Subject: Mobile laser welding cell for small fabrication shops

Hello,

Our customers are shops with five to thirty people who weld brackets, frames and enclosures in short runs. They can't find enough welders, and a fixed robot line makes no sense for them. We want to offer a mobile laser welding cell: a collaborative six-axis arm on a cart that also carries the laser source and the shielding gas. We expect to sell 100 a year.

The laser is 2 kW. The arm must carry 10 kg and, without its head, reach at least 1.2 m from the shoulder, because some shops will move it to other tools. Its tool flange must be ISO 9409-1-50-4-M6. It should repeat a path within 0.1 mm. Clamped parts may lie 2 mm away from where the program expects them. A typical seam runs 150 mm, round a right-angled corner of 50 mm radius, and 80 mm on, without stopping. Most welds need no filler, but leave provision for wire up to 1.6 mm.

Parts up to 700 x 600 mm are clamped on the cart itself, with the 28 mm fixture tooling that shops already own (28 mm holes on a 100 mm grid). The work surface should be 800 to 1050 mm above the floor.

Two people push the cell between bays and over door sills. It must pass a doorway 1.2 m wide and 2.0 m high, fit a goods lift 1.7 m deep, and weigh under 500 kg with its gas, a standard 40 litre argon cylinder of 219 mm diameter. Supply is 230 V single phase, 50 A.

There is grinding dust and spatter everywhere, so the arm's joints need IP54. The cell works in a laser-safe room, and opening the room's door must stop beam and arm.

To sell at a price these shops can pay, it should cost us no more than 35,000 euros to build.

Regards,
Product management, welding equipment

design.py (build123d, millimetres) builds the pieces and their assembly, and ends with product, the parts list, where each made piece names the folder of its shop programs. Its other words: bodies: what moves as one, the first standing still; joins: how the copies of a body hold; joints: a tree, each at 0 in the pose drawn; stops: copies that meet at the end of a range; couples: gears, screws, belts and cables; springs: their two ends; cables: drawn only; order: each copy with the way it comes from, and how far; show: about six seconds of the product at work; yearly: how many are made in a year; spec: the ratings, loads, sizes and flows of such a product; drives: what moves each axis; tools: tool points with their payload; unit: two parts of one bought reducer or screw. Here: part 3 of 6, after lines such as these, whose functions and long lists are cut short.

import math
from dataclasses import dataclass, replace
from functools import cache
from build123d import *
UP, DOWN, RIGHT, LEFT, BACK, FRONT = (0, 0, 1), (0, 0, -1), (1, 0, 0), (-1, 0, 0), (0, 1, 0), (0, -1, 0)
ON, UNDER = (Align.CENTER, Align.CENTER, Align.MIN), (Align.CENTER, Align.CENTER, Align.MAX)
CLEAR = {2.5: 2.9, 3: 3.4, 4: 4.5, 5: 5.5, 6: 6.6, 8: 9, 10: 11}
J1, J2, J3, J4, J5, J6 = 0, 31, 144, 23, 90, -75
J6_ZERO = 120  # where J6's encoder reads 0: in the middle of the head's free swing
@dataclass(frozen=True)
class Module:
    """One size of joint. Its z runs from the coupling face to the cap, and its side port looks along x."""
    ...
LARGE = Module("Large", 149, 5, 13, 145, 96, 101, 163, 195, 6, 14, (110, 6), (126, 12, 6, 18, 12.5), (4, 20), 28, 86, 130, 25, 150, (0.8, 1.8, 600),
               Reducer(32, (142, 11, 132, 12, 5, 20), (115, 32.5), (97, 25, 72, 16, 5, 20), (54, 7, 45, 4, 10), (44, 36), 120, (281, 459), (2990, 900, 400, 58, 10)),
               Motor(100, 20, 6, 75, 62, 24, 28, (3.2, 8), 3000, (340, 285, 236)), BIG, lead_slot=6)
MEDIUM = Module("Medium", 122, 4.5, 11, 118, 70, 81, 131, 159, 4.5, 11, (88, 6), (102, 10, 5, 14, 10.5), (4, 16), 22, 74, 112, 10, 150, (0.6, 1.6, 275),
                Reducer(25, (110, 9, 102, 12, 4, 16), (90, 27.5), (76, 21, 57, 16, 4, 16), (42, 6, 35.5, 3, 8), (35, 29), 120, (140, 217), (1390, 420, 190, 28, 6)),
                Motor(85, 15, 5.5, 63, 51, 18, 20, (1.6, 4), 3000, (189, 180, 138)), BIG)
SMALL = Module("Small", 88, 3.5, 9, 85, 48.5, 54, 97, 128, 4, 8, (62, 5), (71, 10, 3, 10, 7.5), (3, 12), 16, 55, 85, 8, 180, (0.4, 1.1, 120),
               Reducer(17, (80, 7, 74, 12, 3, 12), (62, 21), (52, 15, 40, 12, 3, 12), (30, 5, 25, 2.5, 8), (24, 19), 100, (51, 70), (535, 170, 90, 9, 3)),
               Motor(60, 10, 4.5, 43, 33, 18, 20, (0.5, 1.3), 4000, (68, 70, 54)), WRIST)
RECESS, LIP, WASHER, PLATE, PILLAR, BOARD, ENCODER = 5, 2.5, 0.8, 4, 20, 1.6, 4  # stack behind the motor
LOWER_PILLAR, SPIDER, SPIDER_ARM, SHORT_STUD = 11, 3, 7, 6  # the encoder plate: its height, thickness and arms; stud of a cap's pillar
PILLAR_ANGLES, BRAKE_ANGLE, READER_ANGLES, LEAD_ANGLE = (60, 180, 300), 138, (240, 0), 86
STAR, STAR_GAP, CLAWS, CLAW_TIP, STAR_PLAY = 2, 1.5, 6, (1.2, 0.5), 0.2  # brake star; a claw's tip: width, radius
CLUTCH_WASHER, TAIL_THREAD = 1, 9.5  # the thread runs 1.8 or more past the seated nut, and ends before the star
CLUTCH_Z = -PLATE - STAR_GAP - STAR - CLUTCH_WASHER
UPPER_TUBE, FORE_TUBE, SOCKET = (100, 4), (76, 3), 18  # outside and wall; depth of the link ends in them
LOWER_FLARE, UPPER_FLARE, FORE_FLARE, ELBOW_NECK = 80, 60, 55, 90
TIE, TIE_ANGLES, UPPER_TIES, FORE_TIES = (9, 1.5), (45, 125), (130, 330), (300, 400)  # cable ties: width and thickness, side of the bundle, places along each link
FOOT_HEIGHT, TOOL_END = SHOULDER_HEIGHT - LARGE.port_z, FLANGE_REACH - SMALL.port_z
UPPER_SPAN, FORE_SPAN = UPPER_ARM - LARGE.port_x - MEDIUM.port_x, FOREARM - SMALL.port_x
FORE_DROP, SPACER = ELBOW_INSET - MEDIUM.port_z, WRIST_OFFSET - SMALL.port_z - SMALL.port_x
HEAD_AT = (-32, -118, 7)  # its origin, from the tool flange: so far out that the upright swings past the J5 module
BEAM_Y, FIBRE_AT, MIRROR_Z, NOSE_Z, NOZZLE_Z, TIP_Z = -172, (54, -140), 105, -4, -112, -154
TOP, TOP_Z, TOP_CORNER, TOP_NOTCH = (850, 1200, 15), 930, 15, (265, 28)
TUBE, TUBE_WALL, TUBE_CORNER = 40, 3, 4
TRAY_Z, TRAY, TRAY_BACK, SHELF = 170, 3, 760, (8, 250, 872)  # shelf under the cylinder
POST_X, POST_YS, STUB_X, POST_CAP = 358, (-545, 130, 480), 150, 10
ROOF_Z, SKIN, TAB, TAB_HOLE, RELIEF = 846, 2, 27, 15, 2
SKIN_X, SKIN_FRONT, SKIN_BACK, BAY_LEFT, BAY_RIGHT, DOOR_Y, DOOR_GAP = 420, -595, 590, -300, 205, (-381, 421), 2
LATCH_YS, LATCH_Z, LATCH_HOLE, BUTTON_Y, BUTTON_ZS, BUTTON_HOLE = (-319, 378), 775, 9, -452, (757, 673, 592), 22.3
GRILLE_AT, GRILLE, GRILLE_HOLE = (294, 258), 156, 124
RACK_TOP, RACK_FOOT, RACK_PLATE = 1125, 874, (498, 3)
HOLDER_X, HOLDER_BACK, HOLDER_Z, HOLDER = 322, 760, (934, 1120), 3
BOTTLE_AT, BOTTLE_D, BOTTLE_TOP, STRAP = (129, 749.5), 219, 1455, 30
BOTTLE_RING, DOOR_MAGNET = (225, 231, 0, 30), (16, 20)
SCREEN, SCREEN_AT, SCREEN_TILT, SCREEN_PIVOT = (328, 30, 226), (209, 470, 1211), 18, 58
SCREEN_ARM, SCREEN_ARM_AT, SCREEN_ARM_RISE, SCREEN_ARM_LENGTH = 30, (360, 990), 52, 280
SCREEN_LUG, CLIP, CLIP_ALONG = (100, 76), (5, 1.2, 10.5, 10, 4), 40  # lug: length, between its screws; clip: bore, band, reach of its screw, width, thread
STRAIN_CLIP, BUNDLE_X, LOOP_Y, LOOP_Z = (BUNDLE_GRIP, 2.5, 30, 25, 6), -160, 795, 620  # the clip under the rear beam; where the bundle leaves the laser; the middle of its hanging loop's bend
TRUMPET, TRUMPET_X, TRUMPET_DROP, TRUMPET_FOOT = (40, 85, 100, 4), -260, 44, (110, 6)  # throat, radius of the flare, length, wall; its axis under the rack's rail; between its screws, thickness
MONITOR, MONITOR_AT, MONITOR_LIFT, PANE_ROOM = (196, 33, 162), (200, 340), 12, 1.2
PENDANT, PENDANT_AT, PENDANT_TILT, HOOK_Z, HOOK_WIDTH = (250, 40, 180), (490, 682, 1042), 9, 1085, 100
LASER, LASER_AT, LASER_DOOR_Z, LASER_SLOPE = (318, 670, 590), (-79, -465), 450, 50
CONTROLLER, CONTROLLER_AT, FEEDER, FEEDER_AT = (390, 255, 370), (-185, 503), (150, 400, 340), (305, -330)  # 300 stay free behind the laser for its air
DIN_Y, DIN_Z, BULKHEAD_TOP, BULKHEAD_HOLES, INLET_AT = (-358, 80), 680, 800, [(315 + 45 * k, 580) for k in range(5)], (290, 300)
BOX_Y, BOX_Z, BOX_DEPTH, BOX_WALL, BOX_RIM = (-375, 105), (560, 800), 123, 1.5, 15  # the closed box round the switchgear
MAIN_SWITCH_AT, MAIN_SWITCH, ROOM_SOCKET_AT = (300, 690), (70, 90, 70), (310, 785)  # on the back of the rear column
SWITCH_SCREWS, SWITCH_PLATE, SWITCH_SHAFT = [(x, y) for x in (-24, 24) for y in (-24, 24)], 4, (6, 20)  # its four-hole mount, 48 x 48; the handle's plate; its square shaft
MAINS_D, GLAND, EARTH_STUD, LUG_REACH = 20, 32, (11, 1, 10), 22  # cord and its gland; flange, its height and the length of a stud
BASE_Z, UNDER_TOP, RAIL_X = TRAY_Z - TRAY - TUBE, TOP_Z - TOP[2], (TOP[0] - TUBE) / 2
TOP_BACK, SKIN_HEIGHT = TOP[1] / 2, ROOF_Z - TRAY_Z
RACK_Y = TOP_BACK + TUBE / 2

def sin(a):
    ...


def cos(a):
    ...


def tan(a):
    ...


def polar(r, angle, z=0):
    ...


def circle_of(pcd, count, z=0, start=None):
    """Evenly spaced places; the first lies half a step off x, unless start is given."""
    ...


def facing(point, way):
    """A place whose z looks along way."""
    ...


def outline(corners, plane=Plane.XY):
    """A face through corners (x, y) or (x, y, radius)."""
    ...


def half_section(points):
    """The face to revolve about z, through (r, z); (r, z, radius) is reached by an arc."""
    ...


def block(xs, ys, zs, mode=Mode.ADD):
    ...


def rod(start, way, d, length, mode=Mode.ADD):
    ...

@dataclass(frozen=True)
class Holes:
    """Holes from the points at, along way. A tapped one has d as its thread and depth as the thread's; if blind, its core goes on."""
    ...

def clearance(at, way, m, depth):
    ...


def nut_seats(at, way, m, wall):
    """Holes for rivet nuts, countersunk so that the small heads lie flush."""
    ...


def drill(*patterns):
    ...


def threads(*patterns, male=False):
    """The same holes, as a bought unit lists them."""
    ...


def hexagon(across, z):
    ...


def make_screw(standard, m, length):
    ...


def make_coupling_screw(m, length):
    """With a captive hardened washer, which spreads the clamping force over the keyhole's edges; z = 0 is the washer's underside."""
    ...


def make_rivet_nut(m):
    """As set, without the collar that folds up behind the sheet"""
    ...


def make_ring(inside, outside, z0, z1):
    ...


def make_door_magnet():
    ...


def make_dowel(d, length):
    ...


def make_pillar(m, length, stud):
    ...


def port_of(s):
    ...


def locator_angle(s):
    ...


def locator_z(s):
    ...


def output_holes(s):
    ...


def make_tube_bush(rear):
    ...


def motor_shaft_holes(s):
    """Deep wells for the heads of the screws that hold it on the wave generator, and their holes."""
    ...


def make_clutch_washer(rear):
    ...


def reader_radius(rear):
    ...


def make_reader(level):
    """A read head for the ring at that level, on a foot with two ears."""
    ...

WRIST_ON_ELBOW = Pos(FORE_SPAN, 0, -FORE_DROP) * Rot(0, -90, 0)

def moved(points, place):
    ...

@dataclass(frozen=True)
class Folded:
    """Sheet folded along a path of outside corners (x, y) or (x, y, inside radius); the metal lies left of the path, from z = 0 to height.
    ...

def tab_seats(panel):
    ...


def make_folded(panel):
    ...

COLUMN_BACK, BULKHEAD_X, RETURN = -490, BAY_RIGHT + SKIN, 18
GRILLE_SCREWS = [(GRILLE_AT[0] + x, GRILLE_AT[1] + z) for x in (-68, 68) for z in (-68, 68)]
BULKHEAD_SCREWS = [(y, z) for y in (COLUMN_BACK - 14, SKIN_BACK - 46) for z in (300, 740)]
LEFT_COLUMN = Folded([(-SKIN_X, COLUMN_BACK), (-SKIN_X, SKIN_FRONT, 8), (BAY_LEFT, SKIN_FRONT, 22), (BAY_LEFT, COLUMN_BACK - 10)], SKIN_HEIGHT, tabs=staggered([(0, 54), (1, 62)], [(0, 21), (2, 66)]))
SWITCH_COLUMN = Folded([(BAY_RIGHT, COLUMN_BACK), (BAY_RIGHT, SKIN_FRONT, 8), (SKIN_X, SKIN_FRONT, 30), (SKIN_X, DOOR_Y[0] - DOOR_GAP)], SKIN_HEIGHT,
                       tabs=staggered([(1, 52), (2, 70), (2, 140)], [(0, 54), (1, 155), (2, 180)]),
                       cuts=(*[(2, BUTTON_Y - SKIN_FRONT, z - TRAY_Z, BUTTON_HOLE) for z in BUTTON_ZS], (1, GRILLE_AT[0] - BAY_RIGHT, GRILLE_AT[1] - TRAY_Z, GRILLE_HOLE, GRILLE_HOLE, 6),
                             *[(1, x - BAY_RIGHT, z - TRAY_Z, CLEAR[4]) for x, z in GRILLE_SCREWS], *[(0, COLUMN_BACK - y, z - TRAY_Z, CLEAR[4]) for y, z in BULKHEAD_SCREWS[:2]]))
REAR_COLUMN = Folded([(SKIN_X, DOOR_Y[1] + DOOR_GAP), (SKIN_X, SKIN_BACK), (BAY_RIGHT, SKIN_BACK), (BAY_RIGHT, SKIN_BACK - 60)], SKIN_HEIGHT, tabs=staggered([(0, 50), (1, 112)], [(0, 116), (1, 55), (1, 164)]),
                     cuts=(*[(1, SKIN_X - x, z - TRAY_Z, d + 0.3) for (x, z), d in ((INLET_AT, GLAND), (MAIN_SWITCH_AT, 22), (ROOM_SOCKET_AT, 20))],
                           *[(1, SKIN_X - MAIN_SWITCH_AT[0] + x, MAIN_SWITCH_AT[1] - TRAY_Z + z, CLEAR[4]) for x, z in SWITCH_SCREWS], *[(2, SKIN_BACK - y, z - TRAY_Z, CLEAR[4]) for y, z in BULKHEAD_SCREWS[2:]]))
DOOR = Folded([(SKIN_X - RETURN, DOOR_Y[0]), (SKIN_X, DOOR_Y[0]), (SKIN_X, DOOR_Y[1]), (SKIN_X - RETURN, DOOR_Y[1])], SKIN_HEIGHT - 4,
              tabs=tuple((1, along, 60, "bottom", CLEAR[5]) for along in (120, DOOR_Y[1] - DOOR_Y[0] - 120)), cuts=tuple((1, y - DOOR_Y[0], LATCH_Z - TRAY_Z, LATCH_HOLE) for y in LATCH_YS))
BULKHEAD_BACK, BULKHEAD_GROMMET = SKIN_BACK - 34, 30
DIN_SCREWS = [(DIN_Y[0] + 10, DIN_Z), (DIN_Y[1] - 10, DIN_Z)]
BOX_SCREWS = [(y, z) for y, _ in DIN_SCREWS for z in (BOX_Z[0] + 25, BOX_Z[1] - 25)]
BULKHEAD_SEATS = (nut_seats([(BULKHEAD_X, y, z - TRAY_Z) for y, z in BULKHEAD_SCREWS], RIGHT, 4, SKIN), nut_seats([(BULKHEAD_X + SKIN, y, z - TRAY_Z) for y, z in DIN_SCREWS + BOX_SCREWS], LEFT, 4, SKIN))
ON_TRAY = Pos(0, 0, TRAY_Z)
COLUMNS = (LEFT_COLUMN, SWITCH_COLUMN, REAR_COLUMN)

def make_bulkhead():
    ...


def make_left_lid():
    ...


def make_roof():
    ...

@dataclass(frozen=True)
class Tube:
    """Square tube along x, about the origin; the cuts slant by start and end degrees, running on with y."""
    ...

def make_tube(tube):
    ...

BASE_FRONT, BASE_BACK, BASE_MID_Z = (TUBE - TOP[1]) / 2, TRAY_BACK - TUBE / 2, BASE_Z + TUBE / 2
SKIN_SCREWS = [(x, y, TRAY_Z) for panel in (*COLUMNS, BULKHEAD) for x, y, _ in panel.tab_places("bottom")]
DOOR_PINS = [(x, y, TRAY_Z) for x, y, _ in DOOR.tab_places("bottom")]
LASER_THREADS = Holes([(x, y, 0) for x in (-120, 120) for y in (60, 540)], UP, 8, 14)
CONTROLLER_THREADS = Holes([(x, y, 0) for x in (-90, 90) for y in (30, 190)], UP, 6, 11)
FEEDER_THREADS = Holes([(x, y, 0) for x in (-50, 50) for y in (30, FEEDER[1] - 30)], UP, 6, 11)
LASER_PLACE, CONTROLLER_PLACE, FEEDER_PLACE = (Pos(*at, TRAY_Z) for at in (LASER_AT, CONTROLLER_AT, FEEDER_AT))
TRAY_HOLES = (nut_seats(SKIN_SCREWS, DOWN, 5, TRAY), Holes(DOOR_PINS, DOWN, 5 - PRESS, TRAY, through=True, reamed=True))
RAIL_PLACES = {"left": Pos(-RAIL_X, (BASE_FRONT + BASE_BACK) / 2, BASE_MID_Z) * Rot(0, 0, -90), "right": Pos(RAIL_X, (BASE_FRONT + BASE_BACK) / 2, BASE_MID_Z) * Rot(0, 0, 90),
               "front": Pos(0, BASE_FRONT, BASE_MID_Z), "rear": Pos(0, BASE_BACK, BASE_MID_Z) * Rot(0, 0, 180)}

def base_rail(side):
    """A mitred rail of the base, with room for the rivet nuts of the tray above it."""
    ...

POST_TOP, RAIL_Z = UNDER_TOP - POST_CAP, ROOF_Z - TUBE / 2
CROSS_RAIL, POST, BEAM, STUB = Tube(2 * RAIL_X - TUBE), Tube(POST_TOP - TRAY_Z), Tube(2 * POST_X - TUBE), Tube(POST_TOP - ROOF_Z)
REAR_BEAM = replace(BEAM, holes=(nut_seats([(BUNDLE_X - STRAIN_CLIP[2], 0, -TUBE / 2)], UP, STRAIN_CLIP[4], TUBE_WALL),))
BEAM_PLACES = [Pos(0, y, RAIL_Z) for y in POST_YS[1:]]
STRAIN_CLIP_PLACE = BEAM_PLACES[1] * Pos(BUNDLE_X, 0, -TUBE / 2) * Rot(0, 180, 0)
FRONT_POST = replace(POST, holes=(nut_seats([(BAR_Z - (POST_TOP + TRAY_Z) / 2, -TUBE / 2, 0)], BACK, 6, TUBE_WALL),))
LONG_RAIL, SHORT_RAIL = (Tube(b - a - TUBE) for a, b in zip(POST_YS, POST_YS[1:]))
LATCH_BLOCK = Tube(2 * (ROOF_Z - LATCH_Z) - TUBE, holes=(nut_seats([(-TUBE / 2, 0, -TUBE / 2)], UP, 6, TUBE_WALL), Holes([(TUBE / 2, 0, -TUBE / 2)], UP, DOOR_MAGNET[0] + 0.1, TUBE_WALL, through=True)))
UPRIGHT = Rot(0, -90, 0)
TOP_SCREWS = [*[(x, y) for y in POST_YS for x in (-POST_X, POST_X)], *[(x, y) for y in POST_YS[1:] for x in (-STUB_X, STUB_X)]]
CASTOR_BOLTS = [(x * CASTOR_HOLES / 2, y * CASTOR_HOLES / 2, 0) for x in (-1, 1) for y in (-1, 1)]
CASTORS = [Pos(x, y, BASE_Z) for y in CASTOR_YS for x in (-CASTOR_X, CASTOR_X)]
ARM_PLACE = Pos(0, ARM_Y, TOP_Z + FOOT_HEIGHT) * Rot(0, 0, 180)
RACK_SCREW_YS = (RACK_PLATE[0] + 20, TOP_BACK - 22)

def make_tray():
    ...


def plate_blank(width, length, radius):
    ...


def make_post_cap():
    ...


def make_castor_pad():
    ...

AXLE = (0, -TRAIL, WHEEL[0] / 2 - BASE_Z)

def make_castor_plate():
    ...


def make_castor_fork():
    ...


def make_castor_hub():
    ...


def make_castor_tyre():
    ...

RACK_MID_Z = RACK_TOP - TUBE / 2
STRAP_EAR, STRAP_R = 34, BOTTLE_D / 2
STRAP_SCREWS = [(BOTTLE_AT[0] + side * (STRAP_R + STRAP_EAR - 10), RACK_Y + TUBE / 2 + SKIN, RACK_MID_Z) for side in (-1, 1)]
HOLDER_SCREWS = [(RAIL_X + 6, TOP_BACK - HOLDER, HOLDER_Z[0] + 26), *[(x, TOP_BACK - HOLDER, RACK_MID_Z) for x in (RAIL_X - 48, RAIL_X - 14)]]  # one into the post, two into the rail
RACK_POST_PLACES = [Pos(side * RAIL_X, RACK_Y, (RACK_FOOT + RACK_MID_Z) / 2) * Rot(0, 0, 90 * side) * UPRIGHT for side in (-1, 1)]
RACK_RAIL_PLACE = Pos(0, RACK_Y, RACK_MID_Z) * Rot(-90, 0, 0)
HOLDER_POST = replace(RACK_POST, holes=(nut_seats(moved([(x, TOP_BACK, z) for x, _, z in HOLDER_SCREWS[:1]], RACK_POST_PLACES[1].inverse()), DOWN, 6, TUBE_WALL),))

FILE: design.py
LUG_PLACE = Pos(round(SCREEN_ARM_AT[0] - (RACK_MID_Z - SCREEN_ARM_AT[1]) / tan(SCREEN_ARM_RISE)), TOP_BACK, RACK_MID_Z)  # where the screen's arm crosses the rail
LUG_HOLES = clearance([(side * SCREEN_LUG[1] / 2, -HOLDER, 0) for side in (-1, 1)], BACK, 6, HOLDER)
TRUMPET_PLACE = Pos(TRUMPET_X, RACK_Y, RACK_TOP - TUBE - TRUMPET_DROP) * Rot(90, 0, 0)
TRUMPET_HOLES = clearance([(side * TRUMPET_FOOT[0] / 2, TRUMPET_DROP - TRUMPET_FOOT[1], 0) for side in (-1, 1)], BACK, 6, TRUMPET_FOOT[1])
RACK_RAIL = Tube(2 * RAIL_X, 45, -45, (nut_seats(moved(TRUMPET_HOLES.at, RACK_RAIL_PLACE.inverse() * TRUMPET_PLACE * Pos(0, TRUMPET_FOOT[1], 0)), FRONT, 6, TUBE_WALL),
                                       nut_seats(moved([(x, y - SKIN, z) for x, y, z in STRAP_SCREWS], RACK_RAIL_PLACE.inverse()), DOWN, 6, TUBE_WALL),
                                       nut_seats(moved(HOLDER_SCREWS[1:] + moved(LUG_HOLES.at, LUG_PLACE), RACK_RAIL_PLACE.inverse() * Pos(0, HOLDER, 0)), UP, 6, TUBE_WALL)))
HOLDER_SIDE, HOOK_STUDS, HOOK_STUD = TOP[0] / 2 + 2 * HOLDER, [(PENDANT_AT[1] + y, HOOK_Z - 15) for y in (-25, 35)], (7, 3.5, 15, 6, 7)  # shoulder and its length, head and its height, thread
PENDANT_LIFT = HOLDER_Z[1] - HOOK_STUDS[0][1] + HOOK_STUD[0] / 2
HOLDER_PANEL = Folded([(HOLDER_X, TOP_BACK - HOLDER), (HOLDER_SIDE, TOP_BACK - HOLDER), (HOLDER_SIDE, HOLDER_BACK), (HOLDER_X, HOLDER_BACK)], HOLDER_Z[1] - HOLDER_Z[0], HOLDER,
                      cuts=(*[(0, x - HOLDER_X, z - HOLDER_Z[0], CLEAR[6]) for x, _, z in HOLDER_SCREWS], (0, 73, 100, 28, 84, 6),
                            *[(1, y - TOP_BACK + HOLDER, HOLDER_Z[1] - HOLDER_Z[0], HOOK_STUD[0] + 1, 2 * PENDANT_LIFT, HOOK_STUD[0] / 2) for y, _ in HOOK_STUDS],
                            *[(1, y - TOP_BACK + HOLDER, HOLDER_Z[1] - HOLDER_Z[0], 24, 24, 1, 45) for y, _ in HOOK_STUDS]))  # the pendant hangs in two open slots with flared mouths
STRAP_PANEL = Folded([(STRAP_R + STRAP_EAR, 0), (STRAP_R + SKIN, 0), (STRAP_R + SKIN, BOTTLE_D + SKIN, STRAP_R - 1), (-STRAP_R - SKIN, BOTTLE_D + SKIN, STRAP_R - 1), (-STRAP_R - SKIN, 0), (-STRAP_R - STRAP_EAR, 0)], STRAP)
STRAP_PANEL = replace(STRAP_PANEL, path=[(x, y or SKIN, *r) for x, y, *r in STRAP_PANEL.path], cuts=((0, 10, STRAP / 2, CLEAR[6]), (4, STRAP_EAR - SKIN - 10, STRAP / 2, CLEAR[6])))
PENDANT_PLACE = Pos(PENDANT_AT) * Rot(0, PENDANT_TILT, 0) * Rot(0, 0, 90)
PENDANT_THREADS = Holes([(x, PENDANT[1] / 2, 74) for x in (-30, 30)], FRONT, 4, 8)
HOOK_KNEE = PENDANT_AT[0] - PENDANT[1] / 2 / cos(PENDANT_TILT) + (HOOK_Z - PENDANT_AT[2]) * tan(PENDANT_TILT)
HOOK_PLACE = Pos(0, PENDANT_AT[1] + HOOK_WIDTH / 2, 0) * Rot(90, 0, 0)
HOOK_LIP = 48
HOOK_PANEL = Folded([(HOLDER_SIDE + HOLDER, HOOK_Z - 55), (HOLDER_SIDE + HOLDER, HOOK_Z), (HOOK_KNEE, HOOK_Z), (HOOK_KNEE + HOOK_LIP * sin(PENDANT_TILT), HOOK_Z + HOOK_LIP * cos(PENDANT_TILT))], HOOK_WIDTH, HOLDER)
PENDANT_SCREWS = moved([(x, y + HOLDER, z) for x, y, z in PENDANT_THREADS.at], PENDANT_PLACE)
HOOK_PANEL = replace(HOOK_PANEL, cuts=tuple((2, *tuple(HOOK_PANEL.side(2).to_local_coords(Vector(p)))[:2], CLEAR[4]) for p in moved(PENDANT_SCREWS, HOOK_PLACE.inverse())))
HOOK_HOLES = clearance(moved([(HOLDER_SIDE, y, z) for y, z in HOOK_STUDS], HOOK_PLACE.inverse()), RIGHT, 5, HOLDER)
SCREEN_PLACE = Pos(SCREEN_AT) * Rot(-SCREEN_TILT, 0, 0)
SCREEN_THREADS = Holes([(x, SCREEN[1], z) for x in (-50, 50) for z in (-50, 50)], FRONT, 4, 8)  # VESA 100
SCREEN_HINGE = Pos((SCREEN_PLACE * Pos(0, SCREEN_PIVOT, 0)).position)
SCREEN_PLATE_Y = TOP_BACK - 2 * HOLDER - SCREEN_ARM - SCREEN_HINGE.position.Y
TILT_THREADS = Holes([(x, SCREEN_PLATE_Y, 0) for x in (-40, 40)], FRONT, 6, 8)
SCREEN_ARM_TUBE = Tube(SCREEN_ARM_LENGTH, size=SCREEN_ARM, holes=(nut_seats([(CLIP_ALONG, -SCREEN_ARM / 2, 0)], BACK, 4, TUBE_WALL),))
SCREEN_ARM_PLACE = Pos(SCREEN_ARM_AT[0], TOP_BACK - HOLDER - SCREEN_ARM / 2, SCREEN_ARM_AT[1]) * Rot(0, SCREEN_ARM_RISE, 0) * Pos(-SCREEN_ARM_LENGTH / 2, 0, 0)
CLIP_PLACE = SCREEN_ARM_PLACE * Plane((CLIP_ALONG, -SCREEN_ARM / 2, -CLIP[2]), UP, FRONT).location


def make_cylinder_ring():
    """Welded on the shelf, it keeps the cylinder's foot from sliding"""
    return make_ring(*BOTTLE_RING)


def make_cylinder_strap():
    """Webbing, drawn tight by the cam buckle at its back, which opens by hand"""
    with BuildPart() as strap:
        add(make_folded(STRAP_PANEL))
        block((-25, 25), (BOTTLE_D + 0.5, BOTTLE_D + 14), (-4, STRAP + 4))
    return strap.part


def make_rack_plate():
    with BuildPart() as plate:
        block((0, RACK_PLATE[1]), (RACK_PLATE[0], TOP_BACK + TUBE), (RACK_FOOT, TOP_Z))
        fillet(plate.edges().filter_by(Axis.X), 3)
        drill(clearance([(0, y, TOP_Z - TOP[2] / 2) for y in RACK_SCREW_YS], RIGHT, 6, RACK_PLATE[1]))
    return plate.part


def make_pendant_hook():
    with BuildPart() as hook:
        add(make_folded(HOOK_PANEL))
        drill(HOOK_HOLES)
    return hook.part


def hook_stud_profile():
    shoulder, long, head, height, thread = HOOK_STUD
    return [(2, -thread), (2.5, 0.5 - thread), (2.5, -1.5), (1.9, -1.5), (1.9, 0), (shoulder / 2, 0), (shoulder / 2, long), (head / 2, long + (head - shoulder) / 2), (head / 2, long + height)]


def make_hook_stud():
    """The cone under its head draws the hook to the holder's wall as it goes down the slot"""
    profile = hook_stud_profile()
    with BuildPart() as stud:
        revolve(half_section([(0, profile[0][1]), *profile, (0, profile[-1][1])]), Axis.Z)
    return stud.part


def make_screen_lug():
    """It ties the screen's arm to the rack's rail, so that the holder's sheet doesn't take a push alone"""
    with BuildPart() as lug:
        block((-SCREEN_LUG[0] / 2, SCREEN_LUG[0] / 2), (-HOLDER, 0), (-TUBE / 2, TUBE / 2))
        fillet(lug.edges().filter_by(Axis.Y), 4)
        drill(LUG_HOLES)
    return lug.part


def make_cable_clip(sizes):
    """A P-clip, as its screw has drawn it shut"""
    d, band, reach, width, m = sizes
    with BuildPart() as clip:
        block((0, reach + 1.25 * m), (-width / 2, width / 2), (0, 2 * band))
        rod((0, -width / 2, d / 2 + band), BACK, d + 2 * band, width)
        rod((0, -width / 2, d / 2 + band), BACK, d, width, Mode.SUBTRACT)
        drill(clearance([(reach, 0, 0)], UP, m, 2 * band))
    return clip.part


def make_trumpet():
    """The bundle slides through it, well above the top's edge. The loop that hangs behind pays out as the arm turns, and its weight draws the slack back"""
    (throat, flare, length, wall), (between, thick) = TRUMPET, TRUMPET_FOOT
    mouth, end = throat / 2 + flare - math.sqrt(flare ** 2 - length ** 2 / 4), length / 2
    with BuildPart() as trumpet:
        revolve(half_section([(mouth, -end), (mouth, end, flare), (mouth + wall, end), (mouth + wall, -end, -flare)]), Axis.Z)
        fillet([e for e in trumpet.edges().filter_by(GeomType.CIRCLE) if abs(e.radius - mouth) < 0.01], wall / 2)
        block((-14, 14), (throat / 2 + wall - 1, TRUMPET_DROP), (-12, 12))
        block((-between / 2 - 10, between / 2 + 10), (TRUMPET_DROP - thick, TRUMPET_DROP), (-16, 16))
        drill(TRUMPET_HOLES)
    return trumpet.part


def make_screen_plate():
    with BuildPart() as plate:
        block((-55, 55), (SCREEN_PLATE_Y, SCREEN_PLATE_Y + HOLDER), (-30, 30))
        fillet(plate.edges().filter_by(Axis.Y), 8)
        drill(clearance(TILT_THREADS.at, BACK, 6, HOLDER))
    return plate.part


def make_tilt_fork():
    with BuildPart() as fork:
        block((-50, 50), (SCREEN_PLATE_Y - 8, SCREEN_PLATE_Y), (-20, 20))
        for x in (-22, 12):
            extrude(outline([(-11, -11, 10), (SCREEN_PLATE_Y, -11), (SCREEN_PLATE_Y, 11), (-11, 11, 10)], Plane.YZ.offset(x)), 10, dir=RIGHT)
        rod((-25, 0, 0), RIGHT, 10, 50)
        drill(TILT_THREADS)
    return fork.part


def make_tilt_plate():  # VESA 100
    with BuildPart() as plate:
        block((-58, 58), (SCREEN[1], SCREEN[1] + HOLDER), (-58, 58))
        fillet(plate.edges().filter_by(Axis.Y), 8)
        extrude(outline([(SCREEN[1], -11), (SCREEN_PIVOT + 11, -11, 10), (SCREEN_PIVOT + 11, 11, 10), (SCREEN[1], 11)], Plane.YZ), 12, both=True)
        rod((-12, SCREEN_PIVOT, 0), RIGHT, 10, 24, Mode.SUBTRACT)
        drill(clearance(SCREEN_THREADS.at, BACK, 4, HOLDER))
    return plate.part


# ---- Bought units of the cell. Their faces look toward -y.
def make_display(size, bezel, holes=None):
    w, deep, h = size
    with BuildPart() as case:
        extrude(outline([(x * w / 2, z * h / 2, 5) for x, z in ((-1, -1), (1, -1), (1, 1), (-1, 1))], Plane.XZ), deep, dir=BACK)
        chamfer(case.faces().sort_by(Axis.Y)[-1].edges(), 4)
        block((bezel - w / 2, w / 2 - bezel), (0, 2), (bezel - h / 2, h / 2 - bezel), Mode.SUBTRACT)
        if holes:
            drill(holes)
    return case.part


def make_glass(size, bezel, y=0):
    x, z = size[0] / 2 - bezel - PANE_ROOM, size[2] / 2 - bezel - PANE_ROOM
    with BuildPart() as glass:
        block((-x, x), (y + 0.5, y + 2), (-z, z))
    return glass.part


MONITOR_HINGE = (MONITOR[1] + 9, 5 - MONITOR[2] / 2)


def make_monitor():
    with BuildPart() as monitor:
        add(make_display(MONITOR, 14))
        block((-20, 20), (MONITOR[1] - 6, MONITOR_HINGE[0]), (MONITOR_HINGE[1] - 4, MONITOR_HINGE[1] + 7))
        rod((-20, *MONITOR_HINGE), RIGHT, 14, 40)
        rod((-20, *MONITOR_HINGE), RIGHT, 6, 40, Mode.SUBTRACT)
    return monitor.part


def make_monitor_foot():
    floor = -MONITOR[2] / 2 - MONITOR_LIFT
    with BuildPart() as foot:
        extrude(outline([(-75, -20, 12), (75, -20, 12), (75, 80, 12), (-75, 80, 12)], Plane.XY.offset(floor)), 5, dir=UP)
        for x in (-30, 20):
            block((x, x + 10), (MONITOR_HINGE[0] - 4, MONITOR_HINGE[0] + 8), (floor, MONITOR_HINGE[1] + 5))
        rod((-30, *MONITOR_HINGE), RIGHT, 6, 60)
    return foot.part


PENDANT_STOP_AT = (PENDANT[0] / 2 - 42, PENDANT[2] / 2 - 4)


def pendant_outline(y):
    w, h = PENDANT[0] / 2, PENDANT[2] / 2
    return outline([(-w, -h, 16), (w, -h, 16), (w, h + 18, 20), (w - 64, h + 18, 16), (w - 80, h, 10), (-w, h, 16)], Plane.XZ.offset(-y))


def make_pendant_front():
    with BuildPart() as front:
        extrude(pendant_outline(0), PENDANT[1] / 2, dir=FRONT)
        chamfer(front.faces().sort_by(Axis.Y)[0].edges(), 3)
        block((22 - PENDANT[0] / 2, PENDANT[0] / 2 - 22), (-PENDANT[1] / 2, 2 - PENDANT[1] / 2), (22 - PENDANT[2] / 2, PENDANT[2] / 2 - 22), Mode.SUBTRACT)
    return front.part


def make_pendant_back():
    with BuildPart() as back:
        extrude(pendant_outline(0), PENDANT[1] / 2, dir=BACK)
        chamfer(back.faces().sort_by(Axis.Y)[-1].edges(), 5)
        rod((-10, 8, -PENDANT[2] / 2), DOWN, 12, 30)
        drill(PENDANT_THREADS)
    return back.part


def make_mushroom(d, z=0):
    with BuildPart() as head:
        revolve(outline([(0, z), (0.3 * d, z), (0.3 * d, z + 8), (d / 2, z + 8), (d / 2, z + 20, 7), (0, z + 20)], Plane.XZ), Axis.Z)
    return head.part


def make_operator(height):
    """The front part of a 22 mm panel button."""
    with BuildPart() as operator:
        revolve(half_section([(0, -12), (11, -12), (11, 0), (15, 0), (15, height - 1), (14, height), (11, height), (11, height - 1), (0, height - 1)]), Axis.Z)
    return operator.part


CONTACT_THREAD = Holes([(0, 0, -SKIN)], DOWN, 22, 12)


def make_contact_block():
    with BuildPart() as contacts:
        rod((0, 0, -SKIN), DOWN, 29, 14)
        block((-15, 15), (-20, 20), (-SKIN - 38, -SKIN - 14))
        drill(CONTACT_THREAD)
    return contacts.part


def make_latch():
    """A wing knob on a captive screw. With both undone, two magnets keep the door upright until it is lifted off its two pins."""
    with BuildPart() as latch:
        extrude(plate_blank(36, 36, 6), 6)
        Cylinder(12, 12, align=ON)
        block((-4, 4), (-17, 17), (6, 26))
        Cylinder(3, 14, align=UNDER)
    return latch.part


GRILLE_THREADS = Holes([(x - GRILLE_AT[0], 0, z - GRILLE_AT[1]) for x, z in GRILLE_SCREWS], FRONT, 4, 9.5)


def make_grille():
    with BuildPart() as grille:
        extrude(outline([(x * GRILLE / 2, z * GRILLE / 2, 4) for x, z in ((-1, -1), (1, -1), (1, 1), (-1, 1))], Plane.XZ), 12, dir=FRONT)
        for k in range(-5, 6):
            reach = 72 if abs(k) < 5 else 60
            extrude(outline([(-12, 12.5 * k - 5), (-12, 12.5 * k + 1), (0, 12.5 * k + 5), (0, 12.5 * k - 1)], Plane.YZ), reach, both=True, mode=Mode.SUBTRACT)
        drill(GRILLE_THREADS)
    return grille.part


def make_fan():
    with BuildPart() as fan:
        block((-60, 60), (0, 25), (-60, 60))
        rod((0, 0, 0), BACK, 114, 25, Mode.SUBTRACT)
        rod((0, 3, 0), BACK, 46, 22)
        for k in range(7):
            with Locations(Pos(0, 12, 0) * Rot(0, 360 * k / 7, 0) * Pos(38, 0, 0) * Rot(35, 0, 0)):
                Box(33, 1.5, 26)
        block((-60, 60), (22, 25), (-4, 4))
    return fan.part


LASER_RUN = (LASER[2] - LASER_DOOR_Z) / tan(LASER_SLOPE)
CONSOLE = Pos(0, 0, LASER_DOOR_Z) * Rot(LASER_SLOPE, 0, 0)
LASER_HANDLE = (112, 118, LASER[2] + 48)  # half length, y, z


def make_laser_cabinet():
    w, deep, h = LASER
    with BuildPart() as cabinet:
        extrude(outline([(0, 0), (deep, 0), (deep, h, 10), (LASER_RUN, h, 10), (0, LASER_DOOR_Z, 10)], Plane.YZ), w / 2, both=True)
        with Locations(CONSOLE * Pos(0, 98, 0)):
            Box(216, 146, 22, align=ON)
        with Locations(CONSOLE * Pos(0, 98, 22)):
            Box(156, 92, 2, align=UNDER, mode=Mode.SUBTRACT)
        for side in (-1, 1):
            extrude(outline([(LASER_RUN - 20, h - 30), (LASER_HANDLE[1] - 20, LASER_HANDLE[2] + 14, 8), (LASER_HANDLE[1] + 20, LASER_HANDLE[2] + 14, 8), (LASER_RUN + 90, h - 30)], Plane.YZ.offset(side * LASER_HANDLE[0])), 34, dir=(side, 0, 0))
        block((10 - w / 2, w / 2 - 10), (0, 3), (14, LASER_DOOR_Z - 14), Mode.SUBTRACT)
        for k in range(14):  # the cooling air comes in at the left side and leaves at the back
            block((-130, 130), (deep - 4, deep), (50 + 24 * k, 64 + 24 * k), Mode.SUBTRACT)
            block((-w / 2, 4 - w / 2), (80, 400), (50 + 24 * k, 64 + 24 * k), Mode.SUBTRACT)
        drill(LASER_THREADS)
    return cabinet.part


def make_laser_door():
    with BuildPart() as door:
        block((14 - LASER[0] / 2, LASER[0] / 2 - 14), (-1, 3), (18, LASER_DOOR_Z - 18))
        block((112, 138), (-6, -1), (184, 264))
        block((118, 132), (-6, -3), (190, 240), Mode.SUBTRACT)
        rod((125, -6, 252), FRONT, 14, 2)  # lock
        block((124, 126), (-8, -5), (248, 256), Mode.SUBTRACT)
    return door.part


def make_laser_screen():
    with BuildPart() as screen:
        with Locations((0, 98, 22)):
            Box(156, 92, 2, align=UNDER)
    return screen.part


def make_laser_handle():
    with BuildPart() as handle:
        rod((-LASER_HANDLE[0], *LASER_HANDLE[1:]), RIGHT, 22, 2 * LASER_HANDLE[0])
    return handle.part


def make_laser_knob():
    with BuildPart() as knob:
        Cylinder(14, 8, align=ON)
        block((-3, 3), (-12, 12), (8, 20))
    return knob.part


CONTROLLER_SOCKETS = [(40 + 40 * k, 137) for k in range(4)]  # seam sensor, arm, touch computer, pendant


def make_controller():
    w, deep, h = CONTROLLER
    with BuildPart() as case:
        block((-w / 2, w / 2), (0, deep), (0, h))
        fillet(case.edges().filter_by(Axis.Y), 12)
        for k in range(8):
            block((-160, -20), (deep - 3, deep), (60 + 16 * k, 68 + 16 * k), Mode.SUBTRACT)
        for x, y in CONTROLLER_SOCKETS:
            rod((x, y, h), UP, 26, 24)
        drill(CONTROLLER_THREADS)
    return case.part


def make_wire_feeder():
    w, deep, h = FEEDER
    with BuildPart() as feeder:
        block((-w / 2, w / 2), (0, deep), (0, 20))
        block((-w / 2, 20 - w / 2), (0, deep), (20, h - 100))
        block((20 - w / 2, w / 2 - 20), (deep - 90, deep), (20, 170))
        rod((20 - w / 2, 155, h - 155), RIGHT, 52, w - 30)
        for x, d, long in ((25, 300, 4), (29, 250, 92), (121, 300, 4)):
            rod((x - w / 2, 155, h - 155), RIGHT, d, long)
        drill(FEEDER_THREADS)
    return feeder.part


DIN_DEPTH = 7.5
GEAR = {"Earth terminals": (-300, 80, 92), "Main breaker": (-238, 36, 72), "Control breaker": (-198, 36, 72), "Laser contactor": (-145, 55, 85), "Safety relay": (-100, 23, 110),
        "Control supply": (-50, 40, 110), "Scanner supply": (20, 63, 110)}  # y, width, depth

# The earth block has two rows of eight ways, and each wire has a way of its own
EARTH_PITCH, EARTH_WAYS = 10, (("Bulkhead", "Roof", "Box lid", "Switch box", "Table top", "Rear column"), ("Tray", "Switch column", "Door", "mains", "laser", "controller", "Control supply", "Scanner supply"))
TERMINAL_Y = {name: y for name, (y, _, _) in GEAR.items()} | {f"{name} earth": GEAR["Earth terminals"][0] + EARTH_PITCH * (k - 3.5) for row in EARTH_WAYS for k, name in enumerate(row)}
# The top and each panel of the cabinet but the left column have an earth stud welded to the inner face; the switch box and its lid come with theirs. The lug's barrel points along x of its place
BOX_X = BULKHEAD_X + SKIN
BOX_STUDS = {"Switch box": Plane((BOX_WALL, -240, 770), FRONT, RIGHT).location, "Box lid": Plane((BOX_DEPTH, -60, 765), FRONT, LEFT).location}
PANEL_STUDS = {name: Plane(at, barrel, way).location for name, at, way, barrel in (
    ("Tray", (290, -400, TRAY_Z), UP, FRONT), ("Switch column", (SKIN_X - SKIN, -470, 430), LEFT, UP), ("Rear column", (SKIN_X - SKIN, 505, 600), LEFT, UP),
    ("Bulkhead", (BULKHEAD_X + SKIN, -415, 690), RIGHT, UP), ("Roof", (290, -420, ROOF_Z), DOWN, FRONT), ("Door", (SKIN_X - SKIN, -300, 560), LEFT, DOWN),
    ("Table top", (160, 400, UNDER_TOP), DOWN, FRONT))}
EARTHS = PANEL_STUDS | {name: Pos(BOX_X, 0, 0) * at for name, at in BOX_STUDS.items()}
# Each lead has its own tight hole in the rubber plate at one end of the switch box: x from the bulkhead, z, diameter
REAR_ENTRIES = {"mains": (94, 592, MAINS_D), "laser": (56, 592, MAINS_D), "controller": (26, 590, 8), "halt arm": (20, 618, 4), "halt laser": (30, 618, 4), "pendant stop": (40, 618, 4), "laser stop": (50, 618, 4), "room door": (60, 618, 4),
                "24 V": (72, 618, 5), "15 V": (84, 618, 5), "Table top": (30, 760, 5), "Rear column": (60, 760, 5)}
FRONT_ENTRIES = {"stop": (70, 618, 4), "start": (80, 618, 4), "reset": (90, 618, 4), "fan plus": (36, 600, 2), "fan minus": (42, 600, 2), "Tray": (22, 612, 5), "Switch column": (52, 612, 5), "Door": (64, 590, 5),
                 "Bulkhead": (22, 760, 5), "Roof": (45, 760, 5)}
LID_THREADS = Holes([(BOX_DEPTH, y, z) for y in (BOX_Y[0] + BOX_RIM / 2, BOX_Y[1] - BOX_RIM / 2) for z in (BOX_Z[0] + BOX_RIM / 2, BOX_Z[1] - BOX_RIM / 2)], LEFT, 5, 10)
ENTRY_WINDOW = ((10, BOX_DEPTH - 12), (BOX_Z[0] + BOX_RIM, BOX_Z[1] - BOX_RIM))


def earth_stud_thread(at=Pos()):
    return threads(Holes(moved([(0, 0, EARTH_STUD[1])], at), tuple(Plane(at).z_dir), 5, EARTH_STUD[2] - EARTH_STUD[1]), male=True)


def make_switch_box():
    """It shuts all that is live away from the wire spool and the welding dirt"""
    within = lambda sizes, by: (sizes[0] + by, sizes[1] - by)
    with BuildPart() as box:
        block((0, BOX_DEPTH), BOX_Y, BOX_Z)
        block((BOX_WALL, BOX_DEPTH - BOX_WALL), within(BOX_Y, BOX_WALL), within(BOX_Z, BOX_WALL), Mode.SUBTRACT)
        block((BOX_WALL, BOX_DEPTH), within(BOX_Y, BOX_RIM), within(BOX_Z, BOX_RIM), Mode.SUBTRACT)
        block(ENTRY_WINDOW[0], BOX_Y, ENTRY_WINDOW[1], Mode.SUBTRACT)
        for at in LID_THREADS.at:
            rod(at, LEFT, 10, 12)
        add(BOX_STUDS["Switch box"] * make_earth_stud())
        drill(LID_THREADS, clearance([(0, y, z) for y, z in DIN_SCREWS + BOX_SCREWS], RIGHT, 4, BOX_WALL))
    return box.part


def make_box_lid():
    with BuildPart() as lid:
        block((BOX_DEPTH, BOX_DEPTH + BOX_WALL), BOX_Y, BOX_Z)
        fillet(lid.edges().filter_by(Axis.X), 3)
        add(BOX_STUDS["Box lid"] * make_earth_stud())
        drill(clearance(LID_THREADS.at, RIGHT, 5, BOX_WALL))
    return lid.part


def make_entry_plate(y, out, entries):
    (x0, x1), (z0, z1) = ENTRY_WINDOW
    with BuildPart() as plate:
        block((x0, x1), (y - out * BOX_WALL, y), (z0, z1))
        block((x0 - 4, x1 + 4), (y, y + 3 * out), (z0 - 4, z1 + 4))
        drill(*[Holes([(x, y - 5, z)], BACK, d, 10) for x, z, d in entries.values()])
    return plate.part


SWITCH_THREADS = Holes([(x, y, -SKIN) for x, y in SWITCH_SCREWS], DOWN, 4, 12)


def make_main_switch():
    """A shrouded body behind the rear column's wall. Four screws through the handle's plate and the wall take the switching torque"""
    w, h, deep = MAIN_SWITCH
    with BuildPart() as switch:
        block((-w / 2, w / 2), (-h / 2, h / 2), (-SKIN - deep, -SKIN))
        fillet(switch.edges().filter_by(Axis.Z), 5)
        Box(SWITCH_SHAFT[0] + 0.1, SWITCH_SHAFT[0] + 0.1, SWITCH_SHAFT[1] + 1, align=UNDER, mode=Mode.SUBTRACT)
        drill(SWITCH_THREADS)
    return switch.part


def make_switch_handle():
    with BuildPart() as handle:
        extrude(plate_blank(64, 64, 6), SWITCH_PLATE)
        Cylinder(27, 14, align=ON)
        block((-6, 6), (-27, 27), (14, 34))
        rod((-6, 16, 24), RIGHT, 8, 12, Mode.SUBTRACT)  # for a padlock
        Cylinder(11, SKIN - 0.5, align=UNDER)
        Box(SWITCH_SHAFT[0], *SWITCH_SHAFT, align=UNDER)
        drill(clearance([(x, y, 0) for x, y in SWITCH_SCREWS], UP, 4, SWITCH_PLATE))
    return handle.part


def make_din_rail():  # EN 60715, 35 x 7.5
    with BuildPart() as rail:
        half = [(0, 13.5), (DIN_DEPTH - 1, 13.5), (DIN_DEPTH - 1, 17.5), (DIN_DEPTH, 17.5), (DIN_DEPTH, 12.5), (1, 12.5)]
        extrude(outline(half + [(x, -z) for x, z in half[::-1]], Plane.XZ.offset(-DIN_Y[0])), DIN_Y[1] - DIN_Y[0], dir=BACK)
        drill(clearance([(0, y, 0) for y, _ in DIN_SCREWS], RIGHT, 4, 1))
    return rail.part


def make_rail_gear(name):
    _, width, depth = GEAR[name]
    with BuildPart() as gear:
        half = [(depth, 22), (depth - 18, 22), (depth - 18, 45), (DIN_DEPTH - 3, 45), (DIN_DEPTH - 3, 16.7), (DIN_DEPTH - 1, 16.7), (DIN_DEPTH - 1, 17.5), (DIN_DEPTH, 17.5)]
        extrude(outline(half + [(x, -z) for x, z in half[::-1]], Plane.XZ), width / 2, both=True)
    return gear.part


def make_earth_stud():
    flange, height, length = EARTH_STUD
    with BuildPart(mode=Mode.PRIVATE) as stud:
        revolve(half_section([(0, 0), (flange / 2, 0), (flange / 2, height), (2.5, height), (2.5, length), (0, length)]), Axis.Z)
    return stud.part


def make_earth_lug():
    with BuildPart() as lug:
        rod((0, 0, 0), UP, 11, 1)
        block((0, LUG_REACH / 2), (-3, 3), (0, 1))
        rod((LUG_REACH, 0, 3.2), LEFT, 6.2, LUG_REACH / 2 + 1)
        rod((0, 0, 0), UP, 5.3, 1, Mode.SUBTRACT)
    return lug.part


def make_grommet():
    with BuildPart() as grommet:
        r = BULKHEAD_GROMMET / 2
        revolve(half_section([(r - 3, -2), (r + 2, -2), (r + 2, 0), (r, 0), (r, SKIN), (r + 1.2, SKIN), (r + 1.2, SKIN + 1), (r - 0.5, SKIN + 3), (r - 3, SKIN + 3)]), Axis.Z)
    return grommet.part


def make_gland():
    with BuildPart() as gland:
        extrude(hexagon(36, 0), 8.4)
        revolve(half_section([(0, -9), (GLAND / 2, -9), (GLAND / 2, 4), (17.5, 4), (17.5, 28), (13, 35), (0, 35)]), Axis.Z)
        Hole(MAINS_D / 2)
    return gland.part


def make_gland_nut(m, across):
    with BuildPart() as nut:
        extrude(hexagon(across, -SKIN), -7)
        Hole(m / 2)
    return nut.part


BOTTLE_HEIGHT, NECK, OUTLET_Z, REGULATOR_X, GAUGE_LEANS = BOTTLE_TOP - TRAY_Z, 24, 66, -112, (-45, 12)
GUARD_FLUTES, COUPLING_AT, COUPLING_LENGTH = (40, 140, 220, 320), (-52, 715, 1345), 32
VALVE_THREAD, GUARD_THREAD, OUTLET_THREAD = Holes([(0, 0, 0)], DOWN, 28, 20), Holes([(0, 0, 0)], DOWN, 80, 6), Holes([(-36, 0, OUTLET_Z)], RIGHT, 21.8, 10)  # DIN 477 and W80
GAUGE_PLACES = [Pos(REGULATOR_X, 0, OUTLET_Z) * Rot(0, lean, 0) * Pos(0, 0, 21) for lean in GAUGE_LEANS]


def make_bottle():
    """z = 0 is the top of the neck, as for all that sits on it."""
    r, floor = BOTTLE_D / 2, -NECK - BOTTLE_HEIGHT
    with BuildPart() as bottle:
        revolve(half_section([(0, floor), (r - 12, floor), (r, floor + 12, -12), (r, -NECK - 100), (40, -NECK, -112), (40, 0), (14, 0), (14, -NECK - 8), (r - 7, -NECK - 102, 105), (r - 7, floor + 20), (0, floor + 14)]), Axis.Z)
    return bottle.part


def make_valve_guard():
    """The tulip round the valve: open front and back, with a knob to roll the cylinder by."""
    with BuildPart() as guard:
        revolve(half_section([(40, -6), (66, -6), (84, 140), (80, 165), (36, 208), (24, 212), (24, 228), (37, 232), (37, 241), (0, 243), (0, 204), (32, 200), (72, 160), (76, 140), (61, 28), (40, 28)]), Axis.Z)
        extrude(outline([(-38, 24, 8), (38, 24, 8), (48, 186, 38), (-48, 186, 38)], Plane.XZ), 100, both=True, mode=Mode.SUBTRACT)
        rod((0, 0, OUTLET_Z), LEFT, 34, 100, Mode.SUBTRACT)
        for angle in GUARD_FLUTES:
            rod(polar(73, angle, -8), Vector(polar(18, angle, 146)), 20, 175, Mode.SUBTRACT)
        block((-13, 13), (-80, -60), (-6, 22))  # the lugs of its neck clamp
        block((-1.5, 1.5), (-80, -41), (-6, 28), Mode.SUBTRACT)
        rod((-16, -73, 8), RIGHT, 8, 32)
    return guard.part


def make_hose_coupling():
    with BuildPart() as coupling:
        revolve(half_section([(2.5, 0), (7, 0), (7, 8), (9, 8), (9, 22), (6, 24), (6, COUPLING_LENGTH), (2.5, COUPLING_LENGTH)]), Axis.Z)
    return coupling.part


def make_valve():
    with BuildPart() as valve:
        revolve(half_section([(0, -20), (14, -20), (14, 0), (17, 0), (17, 80), (8, 84), (8, 98), (22, 98), (22, 114), (0, 114)]), Axis.Z)
        rod((0, 0, OUTLET_Z), LEFT, OUTLET_THREAD.d, 36)
        rod((0, 0, 50), FRONT, 14, 22)
        rod((0, -20, 50), FRONT, 36, 14)  # contents gauge
        rod((0, -34, 50), BACK, 30, 2, Mode.SUBTRACT)
    return valve.part


def make_regulator():
    with BuildPart() as regulator:
        rod((-26, 0, OUTLET_Z), LEFT, 28, 22)
        rod((-48, 0, OUTLET_Z), LEFT, 16, 50)
        rod((REGULATOR_X, 22, OUTLET_Z), FRONT, 42, 56)
        rod((REGULATOR_X, -34, OUTLET_Z), FRONT, 30, 18)
        rod((REGULATOR_X, 0, OUTLET_Z), (-sin(35), 0, -cos(35)), 13, 50)
        drill(OUTLET_THREAD, *gauge_threads())
    return regulator.part


def gauge_threads():
    return [Holes([tuple(at.position)], (-sin(lean), 0, -cos(lean)), 10, 8) for at, lean in zip(GAUGE_PLACES, GAUGE_LEANS)]


def make_gauge():
    with BuildPart() as gauge:
        rod((0, 0, -8), UP, 10, 16)
        rod((0, 12, 25), FRONT, 40, 24)
        rod((0, -12, 25), BACK, 35, 2, Mode.SUBTRACT)
    return gauge.part


# ---- Where things stand
@dataclass(frozen=True)
class Joint:
    """A module in the arm: the places of its housing and its output flange, and the links that carry them."""

    name: str
    size: Module
    case: Location
    out: Location
    case_link: str
    out_link: str

    plate = property(lambda j: j.case * Pos(0, 0, j.size.plate_top))
    brake = property(lambda j: j.plate * Rot(0, 0, BRAKE_ANGLE) * Pos(j.size.rear.pin_radius, 0, 0))


CASE_1 = ARM_PLACE * Rot(0, 0, J1)
OUT_2 = CASE_1 * port_of(LARGE)
CASE_2 = OUT_2 * Rot(0, 0, 180 + J2)
ARM_LOW = CASE_2 * port_of(LARGE)
ARM_HIGH = ARM_LOW * Pos(0, 0, UPPER_SPAN) * Rot(180, 0, 0)
CASE_3 = ARM_HIGH * port_of(MEDIUM).inverse()
OUT_3 = CASE_3 * Rot(0, 0, 180 - J3)
FORE_END = OUT_3 * WRIST_ON_ELBOW
CASE_4 = FORE_END * port_of(SMALL).inverse()
OUT_4 = CASE_4 * Rot(0, 0, 180 - J4)
PORT_5 = OUT_4 * Pos(0, 0, -SPACER)
CASE_5 = PORT_5 * port_of(SMALL).inverse()
OUT_5 = CASE_5 * Rot(0, 0, J5)
CASE_6 = OUT_5 * port_of(SMALL).inverse()
OUT_6 = CASE_6 * Rot(0, 0, -J6_ZERO - J6)
FLANGE = OUT_6 * Pos(0, 0, -TOOL_END)
HEAD = FLANGE * Pos(HEAD_AT)
TIES = [[at * Rot(0, 0, angle) * Pos(0, 0, z) for z in zs] for at, angle, zs in zip((ARM_LOW, FORE_END), TIE_ANGLES, (UPPER_TIES, FORE_TIES))]
LINK_PINS = [at * facing(polar(tube[0] / 2 - 0.2, angle, z), polar(-1, angle))
             for at, tube, angle, heights in ((ARM_LOW, UPPER_TUBE, TIE_ANGLES[0], (LOWER_FLARE + SOCKET / 2, UPPER_SPAN - UPPER_FLARE - SOCKET / 2)),
                                              (FORE_END, FORE_TUBE, TIE_ANGLES[1], (FORE_FLARE + SOCKET / 2, FORE_SPAN - ELBOW_NECK - SOCKET / 2))) for z in heights]
JOINTS = [Joint("J1", LARGE, CASE_1, ARM_PLACE, "shoulder", "cart"), Joint("J2", LARGE, CASE_2, OUT_2, "upper arm", "shoulder"), Joint("J3", MEDIUM, CASE_3, OUT_3, "upper arm", "forearm"),
          Joint("J4", SMALL, CASE_4, OUT_4, "forearm", "wrist 1"), Joint("J5", SMALL, CASE_5, OUT_5, "wrist 1", "wrist 2"), Joint("J6", SMALL, CASE_6, OUT_6, "wrist 2", "tool")]
COUPLINGS = [(LARGE, ARM_PLACE, "cart"), (LARGE, OUT_2, "shoulder"), (LARGE, ARM_LOW, "upper arm"), (MEDIUM, ARM_HIGH, "upper arm"), (MEDIUM, OUT_3, "forearm"),
             (SMALL, FORE_END, "forearm"), (SMALL, OUT_4, "wrist 1"), (SMALL, PORT_5, "wrist 1"), (SMALL, OUT_5, "wrist 2"), (SMALL, OUT_6, "tool")]
NECK_PLACE = Pos(*BOTTLE_AT, BOTTLE_TOP + NECK) * Rot(0, 0, 25)
MONITOR_PLACE = Pos(*MONITOR_AT, TOP_Z + MONITOR_LIFT + MONITOR[2] / 2)
BUTTONS = [facing((SKIN_X, BUTTON_Y, z), RIGHT) for z in BUTTON_ZS]
LATCHES = [Pos(SKIN_X, y, LATCH_Z) * Rot(0, 90, 0) for y in LATCH_YS]
GRILLE_PLACE, INLET_PLACE = Pos(GRILLE_AT[0], SKIN_FRONT, GRILLE_AT[1]), facing((INLET_AT[0], SKIN_BACK, INLET_AT[1]), BACK)
MAIN_SWITCH_PLACE, ROOM_SOCKET_PLACE = (Pos(x, SKIN_BACK, z) * Rot(-90, 0, 0) for x, z in (MAIN_SWITCH_AT, ROOM_SOCKET_AT))
BOX_PLACE, DIN_PLACE, CONSOLE_PLACE = Pos(BOX_X, 0, 0), Pos(BOX_X + BOX_WALL, 0, DIN_Z), LASER_PLACE * CONSOLE
NOZZLE_PLACE = HEAD * Pos(0, BEAM_Y, 0)
POST_MID = (POST_TOP + TRAY_Z) / 2
FRONT_POSTS = [Pos(x, POST_YS[0], POST_MID) * UPRIGHT for x in (-POST_X, POST_X)]
LATCH_BLOCKS = [Pos(POST_X + TUBE, y, LATCH_Z + TUBE / 2) * UPRIGHT for y in LATCH_YS]
# Where a screw goes into sheet or a tube's wall, a rivet nut gives it its thread: (piece, holes, place)
NUT_SEATS = {4: [*[(f"{name} column-1", tab_seats(panel), ON_TRAY) for name, panel in zip(("Left", "Switch", "Rear"), COLUMNS)], *[("Bulkhead-1", holes, ON_TRAY) for holes in BULKHEAD_SEATS],
                 ("Screen arm-1", SCREEN_ARM_TUBE.holes[0], SCREEN_ARM_PLACE)],
             5: [("Tray-1", TRAY_HOLES[0], Pos())],
             6: [*[(f"Front post-{k}", FRONT_POST.holes[0], at) for k, at in enumerate(FRONT_POSTS, 1)], *[(f"Latch block-{k}", LATCH_BLOCK.holes[0], at) for k, at in enumerate(LATCH_BLOCKS, 1)],
                 ("Rear beam-1", REAR_BEAM.holes[0], BEAM_PLACES[1]), ("Holder post-1", HOLDER_POST.holes[0], RACK_POST_PLACES[1]), *[("Rack rail-1", holes, RACK_RAIL_PLACE) for holes in RACK_RAIL.holes]]}


def joints_of(kind):
    return [j for j in JOINTS if kind in (None, j.size, j.size.rear)]


def copies(piece, places):
    return [place * piece for place in places]


def heads(points, way, at=Pos()):
    """Places of screws whose heads bear at points and whose shanks point along way."""
    return [at * facing(p, -Vector(way)) for p in points]


def rivet_nuts(m):
    return copies(make_rivet_nut(m), [p for _, holes, at in NUT_SEATS[m] for p in heads(holes.at, holes.way, at)])


def on_earths(lift):
    return [at * Pos(0, 0, lift) for at in EARTHS.values()]


def on_cases(kind, *inner):
    return [j.case * place(j.size) for j in joints_of(kind) for place in inner or [lambda s: Pos()]]


def on_outputs(kind):
    return [j.out for j in joints_of(kind)]


def on_plates(kind, lift=0):
    return [j.plate * Pos(0, 0, lift) for j in joints_of(kind)]


def on_couplings(s, places=(Pos(),)):
    return [at * place for size, at, _ in COUPLINGS if size is s for place in places]


def reducer_screws(s):
    _, thick, pcd, count, m, length = s.reducer.flange
    return copies(make_screw("ISO4762", m, length), [p for at in on_cases(s) for p in heads(circle_of(pcd, count, s.seat - thick), UP, at)])


def output_screws(s):
    return copies(make_screw("ISO4762", *s.reducer.output[4:]), [p for at in on_outputs(s) for p in heads(output_holes(s).at, UP, at)])


def input_screws(s):
    return copies(make_screw("ISO4762", *s.reducer.input[3:]), [p for at in on_cases(s) for p in heads(motor_shaft_holes(s)[1].at, DOWN, at)])


def coupling_screws(s):
    return copies(make_coupling_screw(*s.bolts[2:4]), on_couplings(s, [Pos(p) for p in circle_of(*s.bolts[:2], s.rim)]))


def locating_screws(s):
    return copies(make_screw("ISO4026", *s.locator), on_couplings(s, [facing(polar(s.port_d / 2 - 0.5, locator_angle(s), locator_z(s)), polar(1, locator_angle(s)))]))


def on_pillars(kind, z):
    return [j.case * Pos(polar(j.size.rear.pillar_radius, a, z(j.size))) for j in joints_of(kind) for a in PILLAR_ANGLES]


def upper_pillars(s):
    return copies(make_pillar(s.rear.pillar_m, s.upper_pillar, SHORT_STUD), on_pillars(s, lambda s: s.board_z + BOARD))


def tube_bushes(rear):
    return copies(make_tube_bush(rear), [j.out * end for j in joints_of(rear) for end in (Rot(180, 0, 0), Pos(0, 0, j.size.tube_end))])


def clutch_washers(rear):
    return copies(make_clutch_washer(rear), [at * Pos(0, 0, z) for at in on_plates(rear, CLUTCH_Z) for z in (0, CLUTCH_WASHER + STAR)])


def readers(level):
    return copies(make_reader(level), [j.plate * Rot(0, 0, READER_ANGLES[level - 1]) * Pos(reader_radius(j.size.rear), 0, 0) for j in JOINTS])


if __name__ == "__main__":
    assembly = Compound(children=[
        RAIL_PLACES["left"] * make_tube(base_rail("left")),  # Left rail-1
        RAIL_PLACES["right"] * make_tube(base_rail("right")),  # Right rail-1
        RAIL_PLACES["front"] * make_tube(base_rail("front")),  # Front rail-1
        RAIL_PLACES["rear"] * make_tube(base_rail("rear")),  # Rear rail-1
        *copies(make_tube(CROSS_RAIL), [Pos(0, y, BASE_MID_Z) for y in POST_YS[1:]]),  # Cross rail
        *copies(make_castor_pad(), CASTORS),  # Castor pad
        Pos() * make_tray(),  # Tray-1
        Pos(*BOTTLE_AT, TRAY_Z) * make_cylinder_ring(),  # Cylinder ring-1
        *copies(make_tube(FRONT_POST), FRONT_POSTS),  # Front post
        *copies(make_tube(POST), [Pos(x, y, POST_MID) * UPRIGHT for y in POST_YS[1:] for x in (-POST_X, POST_X)]),  # Post
        *copies(make_tube(LONG_RAIL), [Pos(x, sum(POST_YS[:2]) / 2, RAIL_Z) * Rot(0, 0, 90) for x in (-POST_X, POST_X)]),  # Long rail
        *copies(make_tube(SHORT_RAIL), [Pos(x, sum(POST_YS[1:]) / 2, RAIL_Z) * Rot(0, 0, 90) for x in (-POST_X, POST_X)]),  # Short rail
        BEAM_PLACES[0] * make_tube(BEAM),  # Beam-1
        BEAM_PLACES[1] * make_tube(REAR_BEAM),  # Rear beam-1
        STRAIN_CLIP_PLACE * make_cable_clip(STRAIN_CLIP),  # Strain clip-1
        STRAIN_CLIP_PLACE * Pos(STRAIN_CLIP[2], 0, 2 * STRAIN_CLIP[1]) * make_screw("ISO7380", 6, 20),  # Strain clip screw-1
        *copies(make_tube(STUB), [Pos(x, y, (POST_TOP + ROOF_Z) / 2) * UPRIGHT for x, y in TOP_SCREWS[6:]]),  # Stub
        *copies(make_post_cap(), [Pos(x, y, POST_TOP) for x, y in TOP_SCREWS]),  # Post cap
        *copies(make_tube(LATCH_BLOCK), LATCH_BLOCKS),  # Latch block
        *copies(make_castor_plate(), CASTORS),  # Castor plate
        *copies(make_castor_fork(), CASTORS),  # Castor fork
        *copies(make_castor_hub(), [at * Pos(AXLE) * Rot(0, 90, 0) for at in CASTORS]),  # Castor hub
        *copies(make_castor_tyre(), [at * Pos(AXLE) * Rot(0, 90, 0) for at in CASTORS]),  # Castor tyre
        *copies(make_screw("ISO4017", 8, 12), [p for at in CASTORS for p in heads(CASTOR_BOLTS, UP, at * Pos(0, 0, -4))]),  # Castor screw
        ON_TRAY * make_folded(LEFT_COLUMN),  # Left column-1
        ON_TRAY * make_folded(SWITCH_COLUMN),  # Switch column-1
        ON_TRAY * make_folded(REAR_COLUMN),  # Rear column-1
        ON_TRAY * make_bulkhead(),  # Bulkhead-1
        ON_TRAY * make_folded(DOOR),  # Door-1
        Pos(0, 0, ROOF_Z) * make_left_lid(),  # Left lid-1
        Pos(0, 0, ROOF_Z) * make_roof(),  # Roof-1
        *rivet_nuts(4),  # Rivet nut M4
        *rivet_nuts(5),  # Rivet nut M5
        *rivet_nuts(6),  # Rivet nut M6
        *copies(make_screw("ISO7380", 5, 12), heads(SKIN_SCREWS, DOWN, Pos(0, 0, SKIN))),  # Panel screw
        *copies(make_screw("ISO7380", 4, 12), heads([p for column in COLUMNS for p in column.tab_places("top")], DOWN, ON_TRAY * Pos(0, 0, SKIN))),  # Lid screw
        *copies(make_screw("ISO7380", 4, 12), heads([(BAY_RIGHT, y, z) for y, z in BULKHEAD_SCREWS], RIGHT)),  # Bulkhead screw
        *copies(make_dowel(5, 6), [Pos(x, y, z - TRAY) for x, y, z in DOOR_PINS]),  # Door pin
        *copies(make_latch(), LATCHES),  # Door latch
        *copies(make_door_magnet(), [at * Pos(LATCH_BLOCK.holes[1].at[0]) for at in LATCH_BLOCKS]),  # Door magnet
        BUTTONS[0] * make_operator(6),  # Stop button-1
        *copies(make_operator(6), BUTTONS[1:]),  # Push button
        *copies(make_contact_block(), BUTTONS),  # Contact block
        BUTTONS[0] * make_mushroom(32, 5),  # Stop mushroom-1
        GRILLE_PLACE * make_grille(),  # Filter grille-1
